**Background**

Small cafés, clubs and home cooks who fry in quantity cut their potatoes by knife, which is slow and gives uneven strips. They need a hand-operated french fry cutter that stands on a worktop and turns a whole potato into strips in one go.

We are a catering-equipment maker with a machine shop, press shop and assembly line. We buy from iron and light-metal foundries, die casters, forgers, cold headers, plastics and rubber moulders, wire and spring makers, platers and coaters.

**Goals**

- Cut half-inch strips (12.7 mm pitch) from potatoes up to 140 mm long and 65 mm thick.
- Let one person cut 20 kg an hour, at about 200 g a potato.
- Need no more than 170 N on the handle for a usual potato, which resists with about 600 N.
- Stand firm on a smooth worktop without being screwed down, and lift away by hand.
- Let the cutting part come off for washing without tools. Everything else that touches the potato may need a screwdriver at most.
- Allow a single damaged cutting edge to be replaced.

**Constraints**

- Volume: 20,000 a year.
- Size when closed for storage: at most 450 mm long, 280 mm wide and 400 mm high.
- Mass: at most 7 kg.
- Hard potatoes resist with up to 1,000 N. A user may also lean on the handle with 250 N at the end of the cutting stroke. Neither may bend, break or loosen anything.
- Daily use in a wet kitchen, with potato juice and starch, and washing by hand.
- Surfaces that touch the potato must meet food-contact rules.

The designer's answer:

**What the potato asks for**

Twenty kilograms an hour at 200 g each is 100 potatoes, or 36 s for each, loading included. A screw of 5 mm pitch needs about 30 turns each way to clear a 140 mm potato and the grid, so it is out. I want one pull of a lever.

At 600 N on the potato and 170 N on the handle, the force gain must be at least 3.5 wherever cutting happens. There are two overload cases: 1,000 N from a hard potato, which reaches the blades, and 250 N on the grip with the machine shut, which goes into the stops.

**Lying down, on its corner**

A vertical press lets strips drop into a bowl. But even sized for a 140 mm potato, it needs 140 mm for the strips, a 17 mm grid, 230 mm of stands and rods and about 50 mm for the lugs of the lever's pivot, 437 mm in all. The limit is 400 mm, so the potato travels horizontally.

Six cells at 12.7 mm give a 76.2 mm window. Set flat, with rods at its corners, the upper rods would leave only 78.5 mm for the hand and potato. I turn the grid onto its corner. The guide rods then sit left and right at stroke height, with 116 mm clear between them, and the lower corner continues rearward as a 90 degree trough that centres the potato sideways. A third rod lies under the trough. There is none at the top, where the potato goes in.

The stands are 216 mm apart. Less a 2 mm buffer and 42 mm sleeves, the stroke is 172 mm, and the open gap from pusher to blade edges is 158 mm.

**Lever and thrust**

A slotted lever pivoted 67 mm below the stroke would have its pin slide 42 mm under load, in potato juice. A crank and links need only turning pins. I make the crank 100 mm long, which covers the stroke in 124 degrees. The lever leans back when open and forward when shut, so its weight holds it at both ends without a latch.

The hand acts about 428 mm from the pivot. The crank's largest effective arm is 102 mm, so 600 N needs 600 × 102 / 428 = 143 N. When shut the arm is 80.4 mm, and 250 N becomes 250 × 428 / 80.4 = about 1,330 N.

With the pivot low, the links stay nearly level while cutting. At 1,000 N they push the carriage up or down by at most 180 N. That force acts within 1 mm of the middle of the sleeves' length, so it hardly tips them. Each 12 mm rod sags about 0.1 mm under its half. A 65 mm potato lies about 9 mm below the stroke axis, so 1,000 N on it also tips the carriage by 9 N m. The two 42 mm sleeves take that as about 105 N at each of their ends.

The third rod is only 3 mm above the pivot's height, so it takes the thrust on the rear stand nearly in line. If it takes all of it, the yoke bends by 665 N × 55 mm at its apex. Thickened there to 20 mm, the iron sees about 45 MPa; at 16 mm it would see about 65 MPa. I want the lower figure in a brittle metal under repeated load.

**Ten blades and thirty-two pegs**

The blades are 0.8 mm hardened 420 stainless, halved into each other. If the middle blade carries twice its share of 1,000 N, that is 200 N over 76 mm, or 1,905 N mm. One set is notched from the cutting edge. A plain 10 mm blade would keep 2.2 mm at its notches and see nearly 3,000 MPa, so it would break. I let the backs of this set stand forward inside the window. The lower blades then keep 5.4 mm and see about 490 MPa.

Two of that set are deeper still and alternate with the others, so a strip has a deep blade on one side at most. The tangs carry small dimples that make them a press fit in sawn slots. A blade can be pressed out again, and the cutting load seats it on the slot's floor.

The pusher's pegs go 14 mm into the grid, 0.5 mm past the lower blades' backs. They clear the blades by about 1.4 mm, of which the carriage's play can use 0.25 mm. The pusher's plate stops 4.3 mm short of the edges.

**How the pieces are made**

At 20,000 a year, patterns and dies pay. The stands are sand-cast grey iron, parted across the rods, with milled seats and a powder coat. The lever and carriage are ductile iron, because one gets knocked and the other carries load out to its sleeves. The link mount is grey iron.

The pusher is die-cast A380 with tapered pegs, solid but for two screw holes, then plated. The grid frame is gravity die-cast A356, also solid, so it has no pockets for juice. The trough is 0.8 mm 304 sheet, blanked and bent, and the links are blanked from 304 strip. The rods are turned from 303 bar. Pivot bolt and cup studs are cold headed, and the NBR suction cups are moulded round their studs. Nuts, washers, screws, link bolts and the nylon buffer rings are bought.

**Putting it together**

1. Screw the rods into the front stand by their flats, then add the buffer rings and the trough.
2. Bolt the links to their mount, the mount to the carriage, then the pusher to the carriage. Slide this onto the rods.
3. Add the rear stand and tighten its nuts to 15 N m with the feet on a flat plate.
4. Press the edge-notched blades into the frame, then the crossing set. Clamp the grid with three wing nuts.
5. Bolt in the lever, join the links, and fit the cups.

**Check against the brief**

- **Cut and potato size:** met. The pitch is 12.7 mm, and 158 mm of gap, 142 mm of it open from above, and a 76.2 mm window take a 140 × 65 mm potato.
- **20 kg an hour:** to be tested. One pull in 36 s looks easy.
- **Handle force:** to be tested. It is 143 N at the worst point of the stroke, and about 160 N of the 170 N allowed with friction, if the greased sleeves and pins rub at a coefficient of 0.2. If they rub harder, the lever must be longer.
- **Closed size:** met, 403 × 248 × 344 mm.
- **Mass:** met, 5.9 kg.
- **Hard potato and 250 N on the grip:** to be tested. The stresses above stay well below the strength of the iron and the hardened blades. I estimate 16 N m of bending at a rod's shoulder, against 21 N m before the joint opens. That counts on full preload from the 15 N m of torque; a quarter less would leave no margin, so the preload must be measured before release.
- **Standing firm:** to be tested. With a hard potato the tipping is worst when the lever is about 65 degrees up. There 200 N on the grip acts 545 mm from the front cups, and the rear cups are 260 mm behind them, so each must hold about 210 N. That takes some 40 per cent of full vacuum under an 80 mm cup. To lift the machine away, the user pulls a nub on each cup, which raises the lip.
- **Washing:** met. The grid comes off by wing nuts, the trough then draws out forward, and the pusher has two screws.
- **Replacing one blade:** met, though the five crossing blades must come out before one of the lower set.
- **Food contact:** to be tested on the plated, cast and polished surfaces.
- **Wet kitchen:** to be tested. The sleeves and pivots have bare iron bores, and washing can strip their grease. Should they rust, they need bushes.

Some weak spots stay open. The opening lever sweeps 541 mm high and reaches 435 mm behind its pivot, so it needs a clear worktop. The rear stop is coated iron on coated iron without a buffer, so the coat will wear there; it needs rings like the front's, and rods and a trough 2 mm longer to keep the stroke. The trough's faces lie 0.6 mm outside the grid's window, so a potato's underside may scrape the rim until the trough's seats are moved in by that much. The sleeves run bare on the rods and need food-grade grease. The four corner cells have no peg, so a sliver in the bottom one waits for the next potato; small corner pegs have to be added. The deep blades' backs stand 2.3 mm beyond the pegs and may hold a strip back by friction; if a trial shows this, they must be made 2.3 mm shallower.

design.py (build123d, millimetres) builds the pieces and their assembly, and ends with product, the parts list, where each made piece names the folder of its shop programs. Its other words: bodies: what moves as one, the first standing still; joins: how the copies of a body hold; joints: a tree, each at 0 in the pose drawn; holds_by: the pair that keeps a setting, or hand, or load; stops: copies that meet at the end of a range; loops: pins that close a linkage; order: each copy with the way it comes from, and how far; show: about six seconds of the product at work; yearly: how many are made in a year; spec: the ratings, loads, sizes and flows of such a product.

FILE: design.py
"""Lever french fry cutter: a slider-crank drives a studded pusher along two rods through a grid of blades."""
from math import acos, atan2, degrees, hypot, radians, sqrt, tan

from build123d import *

AXIS_Z = 140  # the stroke's axis above the counter; y = 0 is the face that the grid is clamped to
SAND_DRAFT, DIE_DRAFT, CORE_DRAFT = 1.2, 2, 3
EDGE = 1.5  # radius on the edges of castings
TIP, HEX_RIM, HEX_BEVEL = 0.6, 0.58, 0.075  # chamfer on the end of a screw; radius and chamfer of a hexagon's blank, per mm across flats
ON_FACE, UNDER_FACE = (Align.CENTER, Align.CENTER, Align.MIN), (Align.CENTER, Align.CENTER, Align.MAX)

# Grid
PITCH, CELLS = 12.7, 6
WINDOW, WINDOW_R = PITCH * CELLS, 4
FRAME, FRAME_R, FRAME_T = 111, 12, 17
STUD_HOLE = 6.6
BLADE_L, BLADE_H, BLADE_T = 109, 10, 0.8
BELLY_L, LOWER_BELLY, DEEP_BELLY = WINDOW - 1, 3.2, 6  # in the window the backs of one set stand forward, in turn by these two amounts
BEVEL, NOTCH, BELLY_R = 10, 1.2, 0.5  # degrees a side, the halving notch and the belly's corners
LOWER_NOTCH, UPPER_NOTCH = 2.8, 2  # from the slot's floor to the centre of a notch's round end
SLOT_W, SLOT_DEPTH = 0.9, 10.3  # the cut presses the blades onto the floors
TANG_L, TANG_H = 14, 8.3  # the blunt ends of a blade
DIMPLE_AT, DIMPLE_PITCH, DIMPLE_D, DIMPLE_H = 47, 5, 1.5, 0.1  # three dimples, to alternate sides, make each tang a spring that is 0.1 tight in its slot
DIMPLES = [(end * DIMPLE_AT + n * DIMPLE_PITCH, 1 if n else -1) for end in (-1, 1) for n in (-1, 0, 1)]
BLADE_AT = [PITCH * (i - CELLS / 2) for i in range(1, CELLS)]

# Stands and rods
STAND_T, SPAN = 16, 216  # SPAN: between the stands
ROD_D, ROD_AT = 12, 64
ROD_THREAD, ROD_HOLE, STUD_D = 8, 8.5, 6  # M8 and M6
ROD_FRONT, ROD_REAR, STUD_L, ROD_CHAMFER, RUN_OUT = 14, 28, 32, 0.8, 2  # the threaded ends
FLATS, FLAT_AT, FLAT_L, FLAT_R = 10, 11, 8, 4  # for a spanner: rods and their nuts are drawn up to 15 N m, with thread locker
ROD_XY = [(-ROD_AT, 0), (ROD_AT, 0), (0, -ROD_AT)]  # the third rod, under the trough
OPENING, BOSS_D, BLEND = 77, 23, 4
YOKE, YOKE_R = 116, 13
APEX_T, APEX_R, APEX_INSET = 20, 24, 2  # the yoke is thicker behind its apex, where the third rod takes the lever's thrust
LEG_X, LEG_INNER_X, LEG_Y, LEG_TOP = 144, 134, -47, -6  # a leg lies between two arcs with these centres
FRONT_LEG_R, REAR_LEG_R, LEG_INNER_R = 83, 82, 92
MARK_XY, MARK_D, MARK_DEPTH = (65.5, -93), 7, 0.4  # a shallow round recess on each front leg
FOOT_X, FOOT_W, FOOT_T, FOOT_L, FOOT_HOLE_AT, FOOT_HOLE, SPOT_D = 84, 32, 8, 31, 22, 5.5, 11
CUP_D, CUP_H, NECK_D, NECK_BLEND, SKIRT_H, SKIRT_T, LIP = 80, 28, 25, 3, 16, 4, 1
NUB_AT, NUB_TURN, NUB_D, NUB_H = 34, 125, 6, 13  # pulling this nub lifts the lip and lets the cup go
CUP_STUD_D, CUP_STUD_L, CUP_BLANK_D, CUP_RUN_OUT = 5, 15.5, 4.48, 1.2  # M5, rolled on a blank of the pitch diameter
CUP_HEAD, CUP_COLLAR, COLLAR_SUNK = (15, 2.5), (8, 9), 2  # widths and heights; the nut draws the collar into a spot face in the sole
SOLE, CUP_SHOULDER = CUP_H - AXIS_Z, CUP_H + COLLAR_SUNK
COLLAR_SEAT, NUT_SEAT = SOLE + COLLAR_SUNK, SOLE + FOOT_T - 0.7
LUG_X, LUG_T, LUG_ROOT, LUG_R = 55, 10, 14.4, 12
PIVOT_Y, PIVOT_Z, PIVOT_BORE, PIVOT_THREAD, PIVOT_HOLE = 288, 73, 13, 10, 10.2
LUG_GAP = 2 * LUG_X - LUG_T
PIVOT_D, PIVOT_L, PIVOT_HEAD = PIVOT_BORE - 0.2, LUG_GAP + LUG_T + 0.5, (18, 7.5)  # the nut draws the bolt's shoulder against one lug only
PIVOT_TAIL, PIVOT_BLANK_D, PIVOT_RUN_OUT = 21, 9.03, 2.5  # M10, rolled on a blank of the pitch diameter
REAR_Y = STAND_T + SPAN

# Trough
TROUGH_T, TROUGH_BEND_R, TROUGH_W, TROUGH_CORNER = 0.8, 2.4, 62, 1
TROUGH_L, TROUGH_BODY = SPAN + 2 * STAND_T - 0.8, SPAN - 0.8
SEAT, SEAT_R, TONGUE_W = 39.5, 3, 48  # its ends lie in recesses of the stands
TAB_H, TAB_R, TAB_RELIEF = 6, 1.2, 2  # the rear shoulders are turned down and stand against the rear stand

# Carriage and pusher
BUFFER_BORE, BUFFER_D, BUFFER = 13, 20, 2  # a nylon washer with the sizes of ISO 7092 M12
PLATE, PLATE_R, PLATE_T = 73, 4, 9
SLEEVE_D, SLEEVE_L, SLEEVE_BORE = 20, 42, 12.2  # the bores, like the pivots, run bare in food-grade grease
WEB_X, WEB_L, WEB_H = 34, 18, 17  # between plate and sleeve
PUSHER_T, PEG_L, PEG_D, PEG_LUG = 5, 18, 9.4, (5.4, 9.4)
PEG_RING, PEG_PIP, PEG_DISH = 6, 2, 0.4
TAPPED_CORE = (4, 14)  # diameter and depth of the leads that are cored for the screws
SCREW_D, SCREW_HOLE, SCREW_TAP, SCREW_DRILL, SCREW_DRILL_DEPTH = 5, 5.5, 12, 4.2, 16  # M5
PEG_XY = [(x + PITCH / 2, y + PITCH / 2) for x in BLADE_AT[:-1] for y in BLADE_AT[:-1]]
TAPPED_PEGS = [(x, y) for x, y in PEG_XY if abs(x + y) > 2.5 * PITCH]  # the top and the bottom peg, where a screwdriver passes the links
PUSHER_SCREW_Y = hypot(*TAPPED_PEGS[0])
MOUNT_L, MOUNT_W, MOUNT_T, MOUNT_SCREW_Y = 41, 24, 7, 15
MOUNT_ROOT, MOUNT_R, MOUNT_PIN = 20, 8, 20
CARRIAGE_Y = STAND_T + BUFFER
STROKE = SPAN - BUFFER - SLEEVE_L

# Standard parts
NUT = {5: (8, 4.7), 8: (13, 6.8), 10: (16, 8.4)}  # ISO 4032 and 7040: across flats, height of the hexagon
WASHER = {5: (5.3, 10, 1), 6: (6.4, 12, 1.6)}  # ISO 7089: bore, outside, thickness
LOCK_WASHER = {5: (5.4, 9.2, 1.2), 6: (6.5, 11.8, 1.6)}  # DIN 127 B, pressed flat: largest bore, outside, thickness
PIN_D, PIN_L, PIN_THREAD, PIN_TAIL, PIN_NECK = 6, 30, 5, 9.5, 2.4  # ISO 7379 shoulder screw: the links turn on its shoulder
PUSHER_SCREW_L, MOUNT_SCREW_L = 20, 16

# Lever and links; the lever's points are measured from its pivot, rearward and upward
PLAY, HUB_PLAY = 0.2, 0.4  # at the sides, with room for the powder coat
LINK_W, LINK_T = 13, 4
CRANK, CRANK_D, PIN_HOLE = (-64, 77), 24, PIN_D + 0.1
CRANK_W = PIN_L - WASHER[PIN_D][2] - 2 * LINK_T - 4 * PLAY
HUB_D, HUB_MID_D, HUB_L = 22, 32, LUG_GAP - 2 * HUB_PLAY
ARM = [  # point on the centre line, depth, thickness
    ((0, 0), 25, 24), ((-16, 25), 24, 17), ((-31, 48), 22, 13), ((-46, 68), 22, 13), ((-64, 85), 24, 13),
    ((-87, 100), 24, 13), ((-116, 115), 23, 13), ((-150, 131), 22, 13), ((-194, 149.5), 20, 13),
    ((-236, 167.5), 19, 13), ((-274, 186), 20, 13), ((-310, 205.5), 20, 13)]
ARM_R, HUB_BLEND = 3, 5
GRIP_AT, GRIP_ANGLE, COLLAR_D, COLLAR_L = (-323, 216), 140.5, 23, 21
GRIP_L, GRIP_D, GRIP_NECK, GRIP_NOSE = 79, 28, 18, 17
LINK_X = CRANK_W / 2 + PLAY
PIN_Y = CARRIAGE_Y + MOUNT_PIN
CRANK_Y, CRANK_Z = PIVOT_Y + CRANK[0], PIVOT_Z + CRANK[1]
LINK_L = hypot(CRANK_Y - PIN_Y, CRANK_Z - AXIS_Z)


def swing(travel):
    """Degrees that the lever is raised when the carriage has gone back by travel."""
    y, z, r = PIN_Y + travel - PIVOT_Y, AXIS_Z - PIVOT_Z, hypot(*CRANK)
    corner = acos((y * y + z * z + r * r - LINK_L ** 2) / (2 * r * hypot(y, z)))
    return degrees(atan2(CRANK[1], CRANK[0]) - atan2(z, y) + corner)


def end_edges(part):
    by_height = part.edges().group_by(Axis.Z)
    return by_height[0] + by_height[-1]


def cast_stand(head, leg_r):
    """A stand as cast: the head's outline on two legs with feet. z = 0 is its inner face."""
    with BuildPart() as foot:
        with BuildSketch(), Locations((FOOT_X, SOLE + FOOT_T / 2)):
            Rectangle(FOOT_W, FOOT_T)
        extrude(amount=FOOT_L, taper=SAND_DRAFT)
        fillet(foot.edges().group_by(Axis.Z)[-1].filter_by(Axis.Y), FOOT_W / 2 - 1)
        fillet(foot.faces().sort_by(Axis.Y)[-1].edges(), 0.8)
    with BuildPart() as stand:
        with BuildSketch() as outline:
            with Locations((0, LEG_Y)):
                with PolarLocations(LEG_INNER_X, 2):
                    Circle(LEG_INNER_R)
                with PolarLocations(LEG_X, 2):
                    Circle(leg_r, mode=Mode.SUBTRACT)
            with Locations((0, (LEG_TOP + SOLE) / 2)):
                Rectangle(2 * LEG_X, LEG_TOP - SOLE, mode=Mode.INTERSECT)
            add(head)
            fillet(outline.vertices().filter_by(lambda v: abs(v.X) > FRAME_R and SOLE + 1 < v.Y < 0), BLEND)
        extrude(amount=STAND_T, taper=SAND_DRAFT)
        fillet(end_edges(stand).filter_by(lambda e: e.center().Y > SOLE + 1), EDGE)
        add([foot.part, foot.part.mirror(Plane.YZ)])
    return stand.part


def cast_front_stand():
    with BuildSketch() as head:
        RectangleRounded(FRAME, FRAME, FRAME_R, rotation=45)
    with BuildPart() as stand:
        add(cast_stand(head.sketch, FRONT_LEG_R))
        with BuildSketch():
            RectangleRounded(OPENING, OPENING, WINDOW_R, rotation=45)
        extrude(amount=STAND_T, taper=-SAND_DRAFT, mode=Mode.SUBTRACT)
        with Locations(*[(side * MARK_XY[0], MARK_XY[1], STAND_T) for side in (-1, 1)]):
            Cylinder(MARK_D / 2, 2 * MARK_DEPTH, mode=Mode.SUBTRACT)
    return stand.part


def cast_rear_stand():
    with BuildSketch() as yoke:
        RectangleRounded(YOKE, YOKE, YOKE_R, rotation=45)
        Rectangle(OPENING, OPENING, rotation=45, mode=Mode.SUBTRACT)
        Rectangle(2 * ROD_AT, YOKE, align=(Align.CENTER, Align.MAX), mode=Mode.INTERSECT)
        with Locations(ROD_XY[:2]):
            Circle(BOSS_D / 2)
        fillet(yoke.vertices().filter_by_position(Axis.X, -1, 1), WINDOW_R)
    with BuildPart() as stand:
        add(cast_stand(yoke.sketch, REAR_LEG_R))
        with BuildSketch(Plane.XY.offset(STAND_T)) as apex:
            offset(yoke.sketch, -APEX_INSET)
            with Locations(ROD_XY[2]):
                Circle(APEX_R, mode=Mode.INTERSECT)
            fillet(apex.vertices().filter_by(lambda v: abs(v.X) > APEX_R / 2), BLEND)
        extrude(amount=APEX_T - STAND_T, taper=10)
    return stand.part


def lug(as_cast=False):
    """A pivot lug of the rear stand, about x = 0; the cheeks are milled down to the stand's outer face."""
    y, z = PIVOT_Z - AXIS_Z, PIVOT_Y - REAR_Y
    with BuildPart() as part:
        with BuildSketch(Plane.YZ) as side:
            with Locations((y, EDGE)):
                Trapezoid(2 * LUG_R + 3, z + LUG_R - EDGE, 90 - SAND_DRAFT, align=(Align.CENTER, Align.MIN))
            fillet(side.vertices().group_by(Axis.Y)[-1], LUG_R)
        extrude(amount=LUG_T, both=True)
        with BuildSketch(Plane.XZ):
            with Locations((0, EDGE)):
                Trapezoid(LUG_ROOT, z + LUG_R if as_cast else STAND_T - EDGE, 90 - SAND_DRAFT, align=(Align.CENTER, Align.MIN))
            Rectangle(LUG_T, z + LUG_R, align=(Align.CENTER, Align.MIN))
        extrude(amount=AXIS_Z, mode=Mode.INTERSECT)
    return part.part


def machined(casting, rod_hole):
    """What both stands get: the trough's seat, the rod holes, and holes in the feet, spot-faced on both sides."""
    with BuildPart() as stand:
        add(casting)
        with BuildSketch(Plane.XY.rotated((0, 0, 45))), Locations((-SEAT, -SEAT)):
            RectangleRounded(TONGUE_W + SEAT_R, TONGUE_W + SEAT_R, SEAT_R, align=Align.MIN)
        extrude(amount=STAND_T, mode=Mode.SUBTRACT)
        with Locations(ROD_XY):
            Hole(rod_hole / 2)
        for y, way in ((NUT_SEAT, 1), (COLLAR_SEAT, -1)):
            with Locations(*[Plane((x, y + way * COLLAR_SUNK, FOOT_HOLE_AT), z_dir=(0, way, 0)) for x in (-FOOT_X, FOOT_X)]):
                CounterBoreHole(FOOT_HOLE / 2, SPOT_D / 2, COLLAR_SUNK, FOOT_T)
    return stand.part


def make_front_stand():
    with BuildPart() as stand:
        add(machined(cast_front_stand(), ROD_THREAD))
        with Locations(ROD_XY):  # room for the run-out of the rod's thread
            Cylinder(ROD_HOLE / 2, RUN_OUT + 0.5, align=ON_FACE, mode=Mode.SUBTRACT)
    return stand.part


def make_rear_stand():
    with BuildPart() as stand:
        add(machined(cast_rear_stand(), ROD_HOLE))
        with Locations((-LUG_X, 0), (LUG_X, 0)):
            add(lug())
        for x, d in ((LUG_X, PIVOT_BORE), (-LUG_X, PIVOT_HOLE)):
            with Locations((x, PIVOT_Z - AXIS_Z, PIVOT_Y - REAR_Y)):
                Cylinder(d / 2, LUG_ROOT, rotation=(0, 90, 0), mode=Mode.SUBTRACT)
    return stand.part


def make_rod():
    """M6 for the wing nut and M8 into the front stand, M8 for the nut behind. z = 0 is the front shoulder."""
    with BuildPart() as rod:
        for d, start, length in ((STUD_D, -ROD_FRONT - STUD_L, STUD_L), (ROD_THREAD, -ROD_FRONT, ROD_FRONT),
                                 (ROD_D, 0, SPAN), (ROD_THREAD, SPAN, ROD_REAR)):
            with Locations((0, 0, start)):
                Cylinder(d / 2, length, align=ON_FACE)
        step = rod.edges().filter_by_position(Axis.Z, -ROD_FRONT, -ROD_FRONT).sort_by(SortBy.LENGTH)[-1]
        chamfer(end_edges(rod) + [step], ROD_CHAMFER)
        with BuildSketch(Plane.XZ), Locations((0, FLAT_AT)), GridLocations(FLATS + 2 * FLAT_R, 0, 2, 1):
            SlotCenterToCenter(FLAT_L, 2 * FLAT_R, rotation=90)
        extrude(amount=ROD_D, both=True, mode=Mode.SUBTRACT)
    return rod.part


def make_trough():
    """The flanks lie along x and y; z = 0 is the front end, and it runs toward -z."""
    bend, middle = TAB_R + TROUGH_T, Plane((0, 0, 0), z_dir=(1, -1, 0))
    root = bend - (TROUGH_L + TROUGH_BODY) / 2
    with BuildPart() as trough:
        with BuildSketch():
            with Locations((-SEAT, -SEAT)):
                RectangleRounded(2 * SEAT, 2 * SEAT, TROUGH_BEND_R + TROUGH_T, align=Align.MIN)
            with Locations((TROUGH_T - SEAT, TROUGH_T - SEAT)):
                RectangleRounded(2 * SEAT, 2 * SEAT, TROUGH_BEND_R, align=Align.MIN, mode=Mode.SUBTRACT)
        extrude(amount=-TROUGH_L)
        with BuildSketch(Plane((-SEAT, -SEAT, -TROUGH_L / 2), (1, 0, 0), (0, 1, 0))) as flank:
            Rectangle(2 * TONGUE_W, TROUGH_L)
            Rectangle(2 * TROUGH_W, TROUGH_BODY)
            fillet(flank.vertices(), TROUGH_CORNER)
            with Locations((TONGUE_W, TROUGH_BODY / 2 - bend)):
                Rectangle(TROUGH_W, TROUGH_L, align=Align.MIN, mode=Mode.SUBTRACT)
                Circle(TAB_RELIEF / 2, align=(Align.MIN, Align.CENTER), mode=Mode.SUBTRACT)
        extrude(amount=SEAT, mode=Mode.INTERSECT)
        with BuildSketch(Plane.YZ.offset(TROUGH_W - SEAT)):
            with Locations((-SEAT - TAB_R, root)):
                Circle(bend)
                Circle(TAB_R, mode=Mode.SUBTRACT)
                Rectangle(bend, bend, align=(Align.MIN, Align.MAX), mode=Mode.INTERSECT)
            with Locations((-SEAT - TAB_R, root - TAB_R)):
                Rectangle(TAB_H - TAB_R, TROUGH_T, align=Align.MAX)
        extrude(amount=TONGUE_W + TAB_RELIEF - TROUGH_W)
        fillet(trough.faces().sort_by(Axis.Y)[0].edges().filter_by(Axis.Z), TROUGH_CORNER)
        split(bisect_by=middle)
        mirror(about=middle)
    return trough.part


def cast_frame():
    """z = 0 is the back, which lies on the front stand. It is solid, so that no juice can stand in it."""
    with BuildPart() as frame:
        with BuildSketch():
            RectangleRounded(FRAME, FRAME, FRAME_R)
        extrude(amount=FRAME_T, taper=DIE_DRAFT)
        fillet(frame.edges().group_by(Axis.Z)[-1], EDGE)
        with BuildSketch():
            RectangleRounded(WINDOW, WINDOW, WINDOW_R)
        extrude(amount=FRAME_T, taper=-CORE_DRAFT, mode=Mode.SUBTRACT)
        fillet(frame.faces().sort_by(Axis.Z)[-1].inner_wires()[0].edges(), 1)
    return frame.part


def make_blade_frame():
    with BuildPart() as frame:
        add(cast_frame())
        with PolarLocations(ROD_AT, 3, 135, 270):
            Hole(STUD_HOLE / 2)
        with BuildSketch(), GridLocations(PITCH, 0, CELLS - 1, 1):
            Rectangle(SLOT_W, 2 * FRAME)
        with BuildSketch(), GridLocations(0, PITCH, 1, CELLS - 1):
            Rectangle(2 * FRAME, SLOT_W)
        extrude(amount=SLOT_DEPTH, mode=Mode.SUBTRACT)
    return frame.part


def blade(notch_end, opens, belly=0):
    """The tangs bear on y = 0, the edge is at BLADE_H; the notches open toward the edge (1) or the back (-1)."""
    heel = BLADE_H - BLADE_T / 2 / tan(radians(BEVEL))
    with BuildPart() as part:
        with BuildSketch(Plane.YZ):
            Polygon((-belly, -BLADE_T / 2), (heel, -BLADE_T / 2), (BLADE_H, 0), (heel, BLADE_T / 2), (-belly, BLADE_T / 2), align=None)
        extrude(amount=BLADE_L / 2, both=True)
        with BuildSketch() as outline:
            Rectangle(BLADE_L, TANG_H, align=(Align.CENTER, Align.MIN))
            Rectangle(BLADE_L - 2 * TANG_L, BLADE_H, align=(Align.CENTER, Align.MIN))
            if belly:
                Rectangle(BELLY_L, belly, align=(Align.CENTER, Align.MAX))
                fillet(outline.vertices().filter_by(lambda v: v.Y < 1 and abs(v.X) < WINDOW / 2), BELLY_R)
            with Locations([(x, notch_end + opens * BLADE_H / 2) for x in BLADE_AT]):
                SlotCenterToCenter(BLADE_H, NOTCH, rotation=90, mode=Mode.SUBTRACT)
        extrude(amount=BLADE_T, both=True, mode=Mode.INTERSECT)
        for face, mode in ((BLADE_T / 2, Mode.ADD), (-BLADE_T / 2, Mode.SUBTRACT)):
            with Locations(*[Plane((x, TANG_H / 2, side * face), z_dir=(0, 0, side)) for x, side in DIMPLES]):
                Cone(DIMPLE_D / 2 + DIMPLE_H, DIMPLE_D / 2, DIMPLE_H, align=ON_FACE, mode=mode)
    return part.part


def make_lower_blade():
    return blade(LOWER_NOTCH, 1, LOWER_BELLY)


def make_deep_blade():
    return blade(LOWER_NOTCH, 1, DEEP_BELLY)


def make_upper_blade():
    return blade(UPPER_NOTCH, -1)


def cast_pusher():
    """z = 0 is the back. A round peg enters each inner cell, a flat one each cell along the sides."""
    with BuildPart() as peg:
        with BuildSketch():
            Circle(PEG_D / 2)
        extrude(amount=PEG_L, taper=DIE_DRAFT)
        fillet(peg.edges().sort_by(Axis.Z)[-1], 0.5)
        with BuildSketch(Plane.XY.offset(PEG_L)):
            Circle(PEG_RING / 2)
            Circle(PEG_PIP / 2, mode=Mode.SUBTRACT)
        extrude(amount=-PEG_DISH, mode=Mode.SUBTRACT)
    with BuildPart() as flat_peg:
        with BuildSketch():
            RectangleRounded(*PEG_LUG, 1.2)
        extrude(amount=PEG_L, taper=DIE_DRAFT)
    with BuildPart() as pusher:
        with BuildSketch():
            RectangleRounded(PLATE, PLATE, PLATE_R)
        extrude(amount=PUSHER_T, taper=DIE_DRAFT)
        with Locations([(x, y, PUSHER_T) for x, y in PEG_XY]):
            add(peg.part)
        with Locations((0, 0, PUSHER_T)), PolarLocations((WINDOW - PITCH) / 2, 4), GridLocations(0, PITCH, 1, CELLS - 2):
            add(flat_peg.part)
        fillet([edge for wire in pusher.faces().filter_by_position(Axis.Z, PUSHER_T - 0.1, PUSHER_T + 0.1)[0].inner_wires() for edge in wire.edges()], 0.6)
        d, depth = TAPPED_CORE
        with Locations(TAPPED_PEGS):
            Cone(d / 2, d / 2 - depth * tan(radians(CORE_DRAFT)), depth, align=ON_FACE, mode=Mode.SUBTRACT)
    return pusher.part


def make_pusher():
    with BuildPart() as pusher:
        add(cast_pusher())
        with Locations(TAPPED_PEGS):
            Cylinder(SCREW_D / 2, SCREW_TAP, align=ON_FACE, mode=Mode.SUBTRACT)
            Cylinder(SCREW_DRILL / 2, SCREW_DRILL_DEPTH, align=ON_FACE, mode=Mode.SUBTRACT)
    return pusher.part


def cast_carriage():
    """z = 0 is the plate's back and the sleeves' front; z points rearward."""
    with BuildPart() as sleeve:
        with BuildSketch(), Locations((ROD_AT, 0)):
            Circle(SLEEVE_D / 2)
        extrude(amount=SLEEVE_L, taper=SAND_DRAFT)
        fillet(sleeve.edges().sort_by(Axis.Z)[-1], 1)
        for z, x, height in ((0, WEB_X, WEB_H), (WEB_L, ROD_AT - SLEEVE_D / 2 + 2, WEB_H - 2)):
            with BuildSketch(Plane.XY.offset(z)), Locations((x, 0)):
                RectangleRounded(ROD_AT - x, height, EDGE, align=(Align.MIN, Align.CENTER))
        loft()
    with BuildPart() as carriage:
        with BuildSketch():
            RectangleRounded(PLATE, PLATE, PLATE_R, rotation=45)
        extrude(amount=-PLATE_T, taper=SAND_DRAFT)
        add([sleeve.part, sleeve.part.mirror(Plane.YZ)])
    return carriage.part


def make_carriage():
    with BuildPart() as carriage:
        add(cast_carriage())
        with Locations(ROD_XY[:2]):
            Hole(SLEEVE_BORE / 2)
        with GridLocations(0, 2 * PUSHER_SCREW_Y, 1, 2):
            Hole(SCREW_HOLE / 2)
        with GridLocations(0, 2 * MOUNT_SCREW_Y, 1, 2):
            Hole(SCREW_D / 2)
    return carriage.part

def mount_blank(stock=0):
    """A foot on z = 0 with a lug for the links, whose pin lies along x."""
    with BuildPart() as mount:
        with BuildSketch():
            RectangleRounded(MOUNT_W, MOUNT_L, MOUNT_R)
        extrude(amount=MOUNT_T + stock, taper=SAND_DRAFT)
        with BuildSketch(Plane.YZ) as side:
            Trapezoid(MOUNT_ROOT, MOUNT_PIN + MOUNT_R, 90 - CORE_DRAFT, align=(Align.CENTER, Align.MIN))
            fillet(side.vertices().group_by(Axis.Y)[-1], MOUNT_R)
        extrude(amount=CRANK_W / 2 + stock, both=True)
    return mount.part


def make_link_mount():
    with BuildPart() as mount:
        add(mount_blank())
        with GridLocations(0, 2 * MOUNT_SCREW_Y, 1, 2):
            Hole(SCREW_HOLE / 2)
        with Locations(Plane.YZ), Locations((0, MOUNT_PIN)):
            Hole(PIN_HOLE / 2)
    return mount.part


def make_link():
    with BuildPart() as link:
        with BuildSketch():
            SlotCenterToCenter(LINK_L, LINK_W)
            with GridLocations(LINK_L, 0, 2, 1):
                Circle(PIN_HOLE / 2, mode=Mode.SUBTRACT)
        extrude(amount=LINK_T)
        fillet([edge for face in link.faces().filter_by(Axis.Z) for edge in face.outer_wire().edges()], 0.4)
    return link.part


def arm_section(point, along, depth, thickness, corner):
    with BuildSketch(Plane(point, x_dir=(0, 0, 1), z_dir=along)) as section:
        Trapezoid(depth, thickness / 2, 90 - CORE_DRAFT, rotation=-90, align=(Align.CENTER, Align.MIN))
        fillet(section.vertices().group_by(Axis.X)[-1], corner)
        mirror(about=Plane.YZ)
    return section.sketch


def cast_lever():
    """The pivot is the z axis; z = 0 is the plane of symmetry and the mould's parting."""
    spine = Spline([point for point, _, _ in ARM])
    sections = [arm_section(point, spine.tangent_at(spine.param_at_point(point)), *size, ARM_R) for point, *size in ARM]
    grip = Plane(GRIP_AT).rotated((0, 0, GRIP_ANGLE))
    with BuildPart() as lever:
        loft(sections)
        with BuildSketch(Plane.XZ):
            with BuildLine():
                Polyline((HUB_D / 2, HUB_L / 2), (0, HUB_L / 2), (0, -HUB_L / 2), (HUB_D / 2, -HUB_L / 2))
                flare = [(HUB_D / 2, HUB_L / 2), (HUB_D / 2 + 2, HUB_L / 4)]
                Spline(*flare, (HUB_MID_D / 2, 0), *[(r, -z) for r, z in flare[::-1]], tangents=((0.06, -1), (-0.06, -1)))
            make_face()
        revolve(axis=Axis.Z)
        fillet(lever.edges(Select.NEW), HUB_BLEND)
        with BuildSketch(), Locations(CRANK):
            Circle(CRANK_D / 2)
        extrude(amount=CRANK_W / 2, both=True, taper=CORE_DRAFT)
        fillet(lever.edges(Select.NEW), 2)
        with BuildSketch(grip):
            with BuildLine():
                Polyline((-COLLAR_L, COLLAR_D / 2), (-COLLAR_L - 4, COLLAR_D / 4), (-COLLAR_L - 4, 0), (GRIP_L, 0))
                Spline((-COLLAR_L, COLLAR_D / 2), (-COLLAR_L / 3, COLLAR_D * 0.47), (0, GRIP_NECK / 2), tangents=((1, 0), (1, -0.3)))
                Spline((0, GRIP_NECK / 2), (GRIP_L * 0.4, GRIP_D * 0.41), (GRIP_L - GRIP_NOSE, GRIP_D / 2), tangents=((1, 0), (1, 0)))
                EllipticalCenterArc((GRIP_L - GRIP_NOSE, 0), GRIP_NOSE, GRIP_D / 2, start_angle=0, arc_size=90)
            make_face()
        revolve(axis=Axis(grip.origin, grip.x_dir))
    return lever.part


def make_lever():
    with BuildPart() as lever:
        add(cast_lever())
        Hole(PIVOT_BORE / 2)
        with Locations(CRANK):
            Hole(PIN_HOLE / 2)
    return lever.part


def cup_body():
    with BuildPart() as cup:
        with BuildSketch(Plane.XZ) as side:
            with BuildLine():
                Polyline((0, SKIRT_H - SKIRT_T), (0, CUP_H), (NECK_D / 2, CUP_H), (NECK_D / 2, SKIRT_H))
                RadiusArc((NECK_D / 2, SKIRT_H), (CUP_D / 2, LIP), 1.5 * CUP_D)
                Polyline((CUP_D / 2, LIP), (CUP_D / 2, 0), (CUP_D / 2 - 2 * LIP, 0))
                TangentArc((0, SKIRT_H - SKIRT_T), (CUP_D / 2 - 2 * LIP, 0), tangent=(1, 0))
            make_face()
            for height, radius in ((SKIRT_H, NECK_BLEND), (CUP_H, 1.2)):
                fillet(side.vertices().sort_by_distance((NECK_D / 2, height))[0], radius)
        revolve(axis=Axis.Z)
        with BuildSketch(Plane.XY.offset(NUB_H)), PolarLocations(NUB_AT, 1, NUB_TURN):
            Circle(NUB_D / 2)
        extrude(until=Until.NEXT, dir=(0, 0, -1))
        with Locations((0, 0, NUB_H)), PolarLocations(NUB_AT, 1, NUB_TURN):
            Sphere(NUB_D / 2)
    return cup.part


def make_suction_cup():
    with BuildPart() as cup:
        add(cup_body())
        add(make_cup_stud(), mode=Mode.SUBTRACT)
    return cup.part


def make_cup_stud():
    """In the cup's coordinates: the head and most of the collar lie in the rubber, and are bonded to it."""
    with BuildPart() as stud:
        with Locations((0, 0, CUP_SHOULDER - CUP_COLLAR[1] - CUP_HEAD[1])):
            add(hexagon(*CUP_HEAD))
        with Locations((0, 0, CUP_SHOULDER)):
            Cylinder(CUP_COLLAR[0] / 2, CUP_COLLAR[1], align=UNDER_FACE)
            Cylinder(CUP_BLANK_D / 2, CUP_RUN_OUT, align=ON_FACE)
        with Locations((0, 0, CUP_SHOULDER + CUP_RUN_OUT)):
            Cylinder(CUP_STUD_D / 2, CUP_STUD_L - CUP_RUN_OUT, align=ON_FACE)
        chamfer(stud.edges().sort_by(Axis.Z)[-1], TIP)
    return stud.part


def hexagon(flats, height):
    with BuildPart() as part:
        Cylinder(flats * HEX_RIM, height, align=ON_FACE)
        chamfer(end_edges(part), flats * HEX_BEVEL)
        with BuildSketch():
            RegularPolygon(flats / 2, 6, major_radius=False)
        extrude(amount=height, mode=Mode.INTERSECT)
    return part.part


def shank(d, length):
    with BuildPart() as part:
        Cylinder(d / 2, length, align=UNDER_FACE)
        chamfer(part.edges().sort_by(Axis.Z)[0], TIP)
    return part.part


def make_pivot_bolt():
    """A shoulder bolt: the hub turns on its plain body. z = 0 is the shoulder, and the head lies toward -z."""
    with BuildPart() as bolt:
        with Locations((0, 0, -PIVOT_L - PIVOT_HEAD[1])):
            add(hexagon(*PIVOT_HEAD))
        Cylinder(PIVOT_D / 2, PIVOT_L, align=UNDER_FACE)
        Cylinder(PIVOT_BLANK_D / 2, PIVOT_RUN_OUT, align=ON_FACE)
        with Locations((0, 0, PIVOT_RUN_OUT)):
            Cylinder(PIVOT_THREAD / 2, PIVOT_TAIL - PIVOT_RUN_OUT, align=ON_FACE)
        chamfer(bolt.edges().sort_by(Axis.Z)[-1], 2 * TIP)
    return bolt.part


def make_link_bolt():
    """z = 0 is the end of the shoulder."""
    with BuildPart() as bolt:
        with BuildSketch(Plane.XY.offset(PIN_L)):
            Circle(5)
        extrude(amount=4.5)
        chamfer(bolt.edges().sort_by(Axis.Z)[-1], 0.4)
        with BuildSketch(bolt.faces().sort_by(Axis.Z)[-1]):
            RegularPolygon(1.5, 6, major_radius=False)
        extrude(amount=-2.4, mode=Mode.SUBTRACT)
        Cylinder(PIN_D / 2, PIN_L, align=ON_FACE)
        Cylinder(1.93, PIN_NECK, align=UNDER_FACE)
        with Locations((0, 0, -PIN_NECK)):
            add(shank(PIN_THREAD, PIN_TAIL - PIN_NECK))
    return bolt.part


def make_nut(d, nylon=0):
    flats, height = NUT[d]
    with BuildPart() as nut:
        add(hexagon(flats, height))
        if nylon:
            with Locations((0, 0, height)):
                Cone(flats * 0.47, flats * 0.4, nylon, align=ON_FACE)
        Hole(d / 2)
    return nut.part


def make_screw(length):
    with BuildPart() as screw:
        Cylinder(4.75, 3.7, align=ON_FACE)
        fillet(screw.edges().sort_by(Axis.Z)[-1], 2)
        with Locations((0, 0, 3.7)), PolarLocations(0, 2, 0, 180):
            Box(4.8, 1, 4, mode=Mode.SUBTRACT)
        add(shank(SCREW_D, length))
    return screw.part


def make_washer(bore, outside, thickness):
    with BuildPart() as washer:
        Cylinder(outside / 2, thickness, align=ON_FACE)
        Hole(bore / 2)
    return washer.part


def make_lock_washer(bore, outside, thickness):
    with BuildPart() as washer:
        add(make_washer(bore, outside, thickness))
        with Locations(Location((outside / 2, 0, thickness / 2), (30, 0, 0))):
            Box(outside / 2, 0.4, 4 * thickness, mode=Mode.SUBTRACT)
    return washer.part


def make_wing_nut():
    with BuildPart() as nut:
        with BuildSketch(Plane.XZ) as wing:
            Polygon((3.3, 0.7), (8.1, 1.1), (13.5, 8.1), (13.5, 13.5), (9.2, 13.5), (4.5, 4.3), (3.3, 4.3), align=None)
            fillet(wing.vertices().filter_by(lambda v: v.Y > 4.5), 1.6)
            mirror(about=Plane.YZ)
        extrude(amount=1.25, both=True)
        fillet(nut.edges().group_by(Axis.Y)[0] + nut.edges().group_by(Axis.Y)[-1], 0.6)
        Cone(5.5, 4.5, 4.5, align=ON_FACE)
        Hole(STUD_D / 2)
    return nut.part


def forward(y):
    return Plane((0, y, AXIS_Z), x_dir=(1, 0, 0), z_dir=(0, -1, 0)).location


def rearward(y):
    return Plane((0, y, AXIS_Z), x_dir=(-1, 0, 0), z_dir=(0, 1, 0)).location


def across(x, y, z, way=1):
    return Plane((x, y, z), x_dir=(0, 1, 0), z_dir=(way, 0, 0)).location


if __name__ == "__main__":
    diamond = Rot(0, 0, 45)
    rods = [Pos(x, y) for x, y in ROD_XY]
    blades = [Pos(0, at, SLOT_DEPTH) * Rot(-90, 0, 0) for at in BLADE_AT]
    feet = [Pos(x, y) for y in (STAND_T - FOOT_HOLE_AT, REAR_Y + FOOT_HOLE_AT) for x in (-FOOT_X, FOOT_X)]
    pusher_screws = [rearward(CARRIAGE_Y) * Pos(0, y) for y in (-PUSHER_SCREW_Y, PUSHER_SCREW_Y)]
    mount_screws = [rearward(CARRIAGE_Y + MOUNT_T) * Pos(0, y) for y in (-MOUNT_SCREW_Y, MOUNT_SCREW_Y)]
    on_washer, on_both = Pos(0, 0, WASHER[5][2]), Pos(0, 0, WASHER[5][2] + LOCK_WASHER[5][2])
    pins = [(PIN_Y, AXIS_Z), (CRANK_Y, CRANK_Z)]
    shoulder_end = LINK_X + LINK_T + PLAY
    slope = Rot(0, 0, degrees(atan2(CRANK_Z - AXIS_Z, CRANK_Y - PIN_Y))) * Pos(LINK_L / 2, 0)
    stud_stack, lug_face = FRAME_T + WASHER[6][2], LUG_X + LUG_T / 2
    cup, lower_blade, deep_blade, upper_blade = make_suction_cup(), make_lower_blade(), make_deep_blade(), make_upper_blade()
    assembly = Compound(children=[
        forward(STAND_T) * make_front_stand(),  # Front stand-1
        rearward(REAR_Y) * make_rear_stand(),  # Rear stand-1
        *[rearward(STAND_T) * at * make_rod() for at in rods],  # Rod
        *[rearward(REAR_Y + seat) * at * make_nut(ROD_THREAD) for at, seat in zip(rods, (STAND_T, STAND_T, APEX_T))],  # Rod nut
        *[rearward(STAND_T) * at * make_washer(BUFFER_BORE, BUFFER_D, BUFFER) for at in rods[:2]],  # Buffer ring
        forward(STAND_T + (SPAN - TROUGH_L) / 2) * diamond * make_trough(),  # Trough-1
        forward(0) * diamond * make_blade_frame(),  # Blade frame-1
        *[forward(0) * diamond * Rot(0, 0, 90) * at * lower_blade for at in blades[::2]],  # Lower blade
        *[forward(0) * diamond * Rot(0, 0, 90) * at * deep_blade for at in blades[1::2]],  # Deep blade
        *[forward(0) * diamond * at * upper_blade for at in blades],  # Upper blade
        *[forward(-FRAME_T) * at * make_washer(*WASHER[6]) for at in rods],  # Stud washer
        *[forward(-stud_stack) * at * make_lock_washer(*LOCK_WASHER[6]) for at in rods],  # Stud lock washer
        *[forward(-stud_stack - LOCK_WASHER[6][2]) * at * Rot(0, 0, turn) * make_wing_nut() for at, turn in zip(rods, (70, 130, 0))],  # Wing nut
        rearward(CARRIAGE_Y) * make_carriage(),  # Carriage-1
        forward(CARRIAGE_Y - PLATE_T) * diamond * make_pusher(),  # Pusher-1
        rearward(CARRIAGE_Y) * make_link_mount(),  # Link mount-1
        *[at * make_washer(*WASHER[5]) for at in pusher_screws + mount_screws],  # Screw washer
        *[at * on_washer * make_lock_washer(*LOCK_WASHER[5]) for at in pusher_screws + mount_screws],  # Screw lock washer
        *[at * on_both * make_screw(PUSHER_SCREW_L) for at in pusher_screws],  # Pusher screw
        *[at * on_both * make_screw(MOUNT_SCREW_L) for at in mount_screws],  # Mount screw
        across(0, PIVOT_Y, PIVOT_Z) * make_lever(),  # Lever-1
        across(LUG_GAP / 2, PIVOT_Y, PIVOT_Z) * make_pivot_bolt(),  # Pivot bolt-1
        across(lug_face, PIVOT_Y, PIVOT_Z) * make_nut(PIVOT_THREAD),  # Pivot nut-1
        *[across(x, *pins[0]) * slope * make_link() for x in (-LINK_X - LINK_T, LINK_X)],  # Link
        *[across(shoulder_end, *pin, -1) * make_link_bolt() for pin in pins],  # Link bolt
        *[across(shoulder_end - PIN_L, *pin) * make_washer(*WASHER[PIN_D]) for pin in pins],  # Head washer
        *[across(shoulder_end + n * WASHER[5][2], *pin) * make_washer(*WASHER[5]) for pin in pins for n in (0, 1)],  # Nut washer
        *[across(shoulder_end + 2 * WASHER[5][2], *pin) * make_nut(PIN_THREAD, nylon=1.5) for pin in pins],  # Link nut
        *[at * cup for at in feet],  # Suction cup
        *[at * make_cup_stud() for at in feet],  # Cup stud
        *[at * Pos(0, 0, AXIS_Z + NUT_SEAT) * make_nut(CUP_STUD_D) for at in feet],  # Cup nut
    ])


def copies(name, count):
    return [f"{name}-{n + 1}" for n in range(count)]


def put(names, way, travel):
    return {"put": names, "from": way, "travel": travel}


def pin_links(n):
    return [put([f"Head washer-{n}"], LEFT, 10), put([f"Link bolt-{n}"], LEFT, 40),
            put([f"Nut washer-{2 * n - 1}"], RIGHT, 12), put([f"Nut washer-{2 * n}"], RIGHT, 12), put([f"Link nut-{n}"], RIGHT, 12)]


def made(folder, material, finish, *threads):
    return {"folder": folder, "material": material, "finish": finish, **({"threads": threads} if threads else {})}


def thread(male, d, start, end):
    return {"male": male, "d": d, "pitch": {5: 0.8, 6: 1, 8: 1.25, 10: 1.5}[d], "from": start, "to": end}


def stainless(name, *threads):
    return {"bought": name, "material": "stainless steel 304", "finish": "stainless steel", **({"threads": threads} if threads else {})}


PAINT = "#7c8576 paint"  # a food-grade powder coat
OPEN = swing(STROKE)  # the sleeves touch the rear stand
OPEN_HARD = round(OPEN)  # and the play in the three pins is taken up
FRONT, BACK, LEFT, RIGHT, UP, DOWN = [0, -1, 0], [0, 1, 0], [-1, 0, 0], [1, 0, 0], [0, 0, 1], [0, 0, -1]
product = {
    "name": "Lever french fry cutter",
    "yearly": 20000,
    "pieces": {
        "Front stand": made("front_stand", "cast iron", PAINT, *[thread(False, ROD_THREAD, [*p, 0], [*p, STAND_T]) for p in ROD_XY]),
        "Rear stand": made("rear_stand", "cast iron", PAINT),
        "Rod": made("rod", "stainless steel 303", "polished stainless steel",
                    thread(True, STUD_D, [0, 0, -ROD_FRONT - STUD_L], [0, 0, -ROD_FRONT]),
                    thread(True, ROD_THREAD, [0, 0, -ROD_FRONT], [0, 0, 0]),
                    thread(True, ROD_THREAD, [0, 0, SPAN], [0, 0, SPAN + ROD_REAR])),
        "Trough": made("trough", "stainless steel 304", "polished stainless steel"),
        "Blade frame": made("blade_frame", "aluminium A356", "polished aluminium"),
        "Lower blade": made("lower_blade", "stainless steel 420", "stainless steel"),
        "Deep blade": made("deep_blade", "stainless steel 420", "stainless steel"),
        "Upper blade": made("upper_blade", "stainless steel 420", "stainless steel"),
        "Carriage": made("carriage", "ductile iron", PAINT),
        "Pusher": made("pusher", "aluminium A380", "chrome"),
        "Link mount": made("link_mount", "cast iron", PAINT),
        "Lever": made("lever", "ductile iron", PAINT),
        "Link": made("link", "stainless steel 304", "polished stainless steel"),
        "Suction cup": made("suction_cup", "rubber NBR", "#7d8184 rubber"),
        "Cup stud": made("cup_stud", "stainless steel 304", "stainless steel", thread(True, CUP_STUD_D, [0, 0, CUP_SHOULDER + CUP_RUN_OUT], [0, 0, CUP_SHOULDER + CUP_STUD_L])),
        "Pivot bolt": made("pivot_bolt", "stainless steel 304", "stainless steel", thread(True, PIVOT_THREAD, [0, 0, PIVOT_RUN_OUT], [0, 0, PIVOT_TAIL])),
        "Rod nut": stainless("ISO4032 M8"),
        "Buffer ring": {"bought": "plastic washer M12, 13 x 20 x 2, small series, nylon", "material": "PA6", "finish": "#3a3c3a plastic"},
        "Stud washer": stainless("ISO7089 M6"),
        "Stud lock washer": stainless("spring lock washer M6, DIN 127 B, 6.1 x 11.8 x 1.6, A2"),
        "Wing nut": stainless("wing nut, American form, M6, span 27, A2", thread(False, STUD_D, [0, 0, 0], [0, 0, 4.5])),
        "Screw washer": stainless("ISO7089 M5"),
        "Screw lock washer": stainless("spring lock washer M5, DIN 127 B, 5.1 x 9.2 x 1.2, A2"),
        "Pusher screw": stainless("ISO7045 M5x20"),
        "Mount screw": stainless("ISO7045 M5x16"),
        "Pivot nut": stainless("ISO4032 M10"),
        "Link bolt": stainless("shoulder screw 6 x 30, M5, ISO 7379, A2-70", thread(True, PIN_THREAD, [0, 0, -PIN_NECK], [0, 0, -PIN_TAIL])),
        "Head washer": stainless("ISO7089 M6"),
        "Nut washer": stainless("ISO7089 M5"),
        "Link nut": stainless("ISO7040 M5"),
        "Cup nut": stainless("ISO4032 M5"),
    },
    "bodies": {  # the buffer rings and the washers on the link bolts are free to turn and slide
        "frame": ["Front stand-1"],
        "lever": ["Lever-1"],
        "links": copies("Link", 2) + copies("Link bolt", 2) + copies("Head washer", 2) + copies("Nut washer", 4) + copies("Link nut", 2),
        "carriage": ["Carriage-1", "Pusher-1", "Link mount-1"] + copies("Screw washer", 4) + copies("Screw lock washer", 4)
                    + copies("Pusher screw", 2) + copies("Mount screw", 2),
    },
    "joins": [
        *[["Blade frame-1", name, "press"] for name in copies("Lower blade", 3) + copies("Deep blade", 2) + copies("Upper blade", 5)],
        *[[*pair, "overmould"] for pair in zip(copies("Suction cup", 4), copies("Cup stud", 4))],
        ["Trough-1", "Front stand-1", "rests"], ["Trough-1", "Rear stand-1", "rests"],  # its shoulders and tabs stand between the two; with the grid off it draws out forward
    ],
    "joints": [  # the lever's weight keeps it on either stop; there is no spring or latch
        {"name": "lever", "type": "hinge", "on": "frame", "moves": "lever", "at": [0, PIVOT_Y, PIVOT_Z], "axis": LEFT, "range": [0, OPEN_HARD], "holds_by": "hand"},
        {"name": "links", "type": "hinge", "on": "lever", "moves": "links", "at": [0, CRANK_Y, CRANK_Z], "axis": RIGHT},
        {"name": "pusher", "type": "slide", "on": "frame", "moves": "carriage", "at": [0, CARRIAGE_Y, AXIS_Z], "axis": BACK, "range": [0, STROKE]},
    ],
    "loops": [{"between": ["links", "carriage"], "at": [0, PIN_Y, AXIS_Z], "axis": RIGHT}],
    "stops": [{"joint": "lever", "at": 0, "between": ["Carriage-1", "Buffer ring-1"]},
              {"joint": "lever", "at": OPEN_HARD, "between": ["Carriage-1", "Rear stand-1"]}],
    "order": [
        {"put": ["Front stand-1"]},
        put(copies("Rod", 3), BACK, 50),
        put(copies("Buffer ring", 2), BACK, 250),
        put(["Trough-1"], BACK, 260),
        {"group": "links", "steps": [
            {"put": ["Link mount-1"]},
            put(["Link-1"], LEFT, 10), put(["Link-2"], RIGHT, 10), *pin_links(1)]},
        {"group": "carriage", "steps": [
            {"put": ["Carriage-1"]},
            put(["@links"], BACK, 50),
            *[put(copies(name, 4)[2:], BACK, 50) for name in ("Screw washer", "Screw lock washer")],
            put(copies("Mount screw", 2), BACK, 70),
            put(["Pusher-1"], FRONT, 20),
            *[put(copies(name, 2), BACK, 70) for name in ("Screw washer", "Screw lock washer", "Pusher screw")]]},
        put(["@carriage"], BACK, 290),
        put(["Rear stand-1"], BACK, 40),
        put(copies("Rod nut", 3), BACK, 15),
        {"group": "grid", "steps": [
            {"put": ["Blade frame-1"]},
            put(copies("Lower blade", 3) + copies("Deep blade", 2), BACK, 20), put(copies("Upper blade", 5), BACK, 15)]},
        put(["@grid"], FRONT, 40),
        put(copies("Stud washer", 3), FRONT, 20), put(copies("Stud lock washer", 3), FRONT, 20), put(copies("Wing nut", 3), FRONT, 20),
        put(["Lever-1"], UP, 120),
        put(["Pivot bolt-1"], LEFT, 135), put(["Pivot nut-1"], RIGHT, 15),
        *pin_links(2),
        # each cup is moulded round its stud, not pushed onto it
        *[{"group": f"cup {n}", "steps": [{"put": [f"Cup stud-{n}"]}, put([f"Suction cup-{n}"], DOWN, 10)]} for n in (1, 2, 3, 4)],
        *[put([f"@cup {n}"], DOWN, 25) for n in (1, 2, 3, 4)],
        put(copies("Cup nut", 4), UP, 15),
    ],
    "show": [{"move": {"lever": OPEN}, "seconds": 2.5}, {"move": {"lever": 55}, "seconds": 1.5}, {"move": {"lever": 0}, "seconds": 2}],
    "spec": {"grams": 5900,
             "work": [{"drive": "lever", "by": "arm", "out": "pusher", "travel": STROKE, "newtons": 600}],
             "loads": [{"joint": "lever", "newtons": 250}]},
}
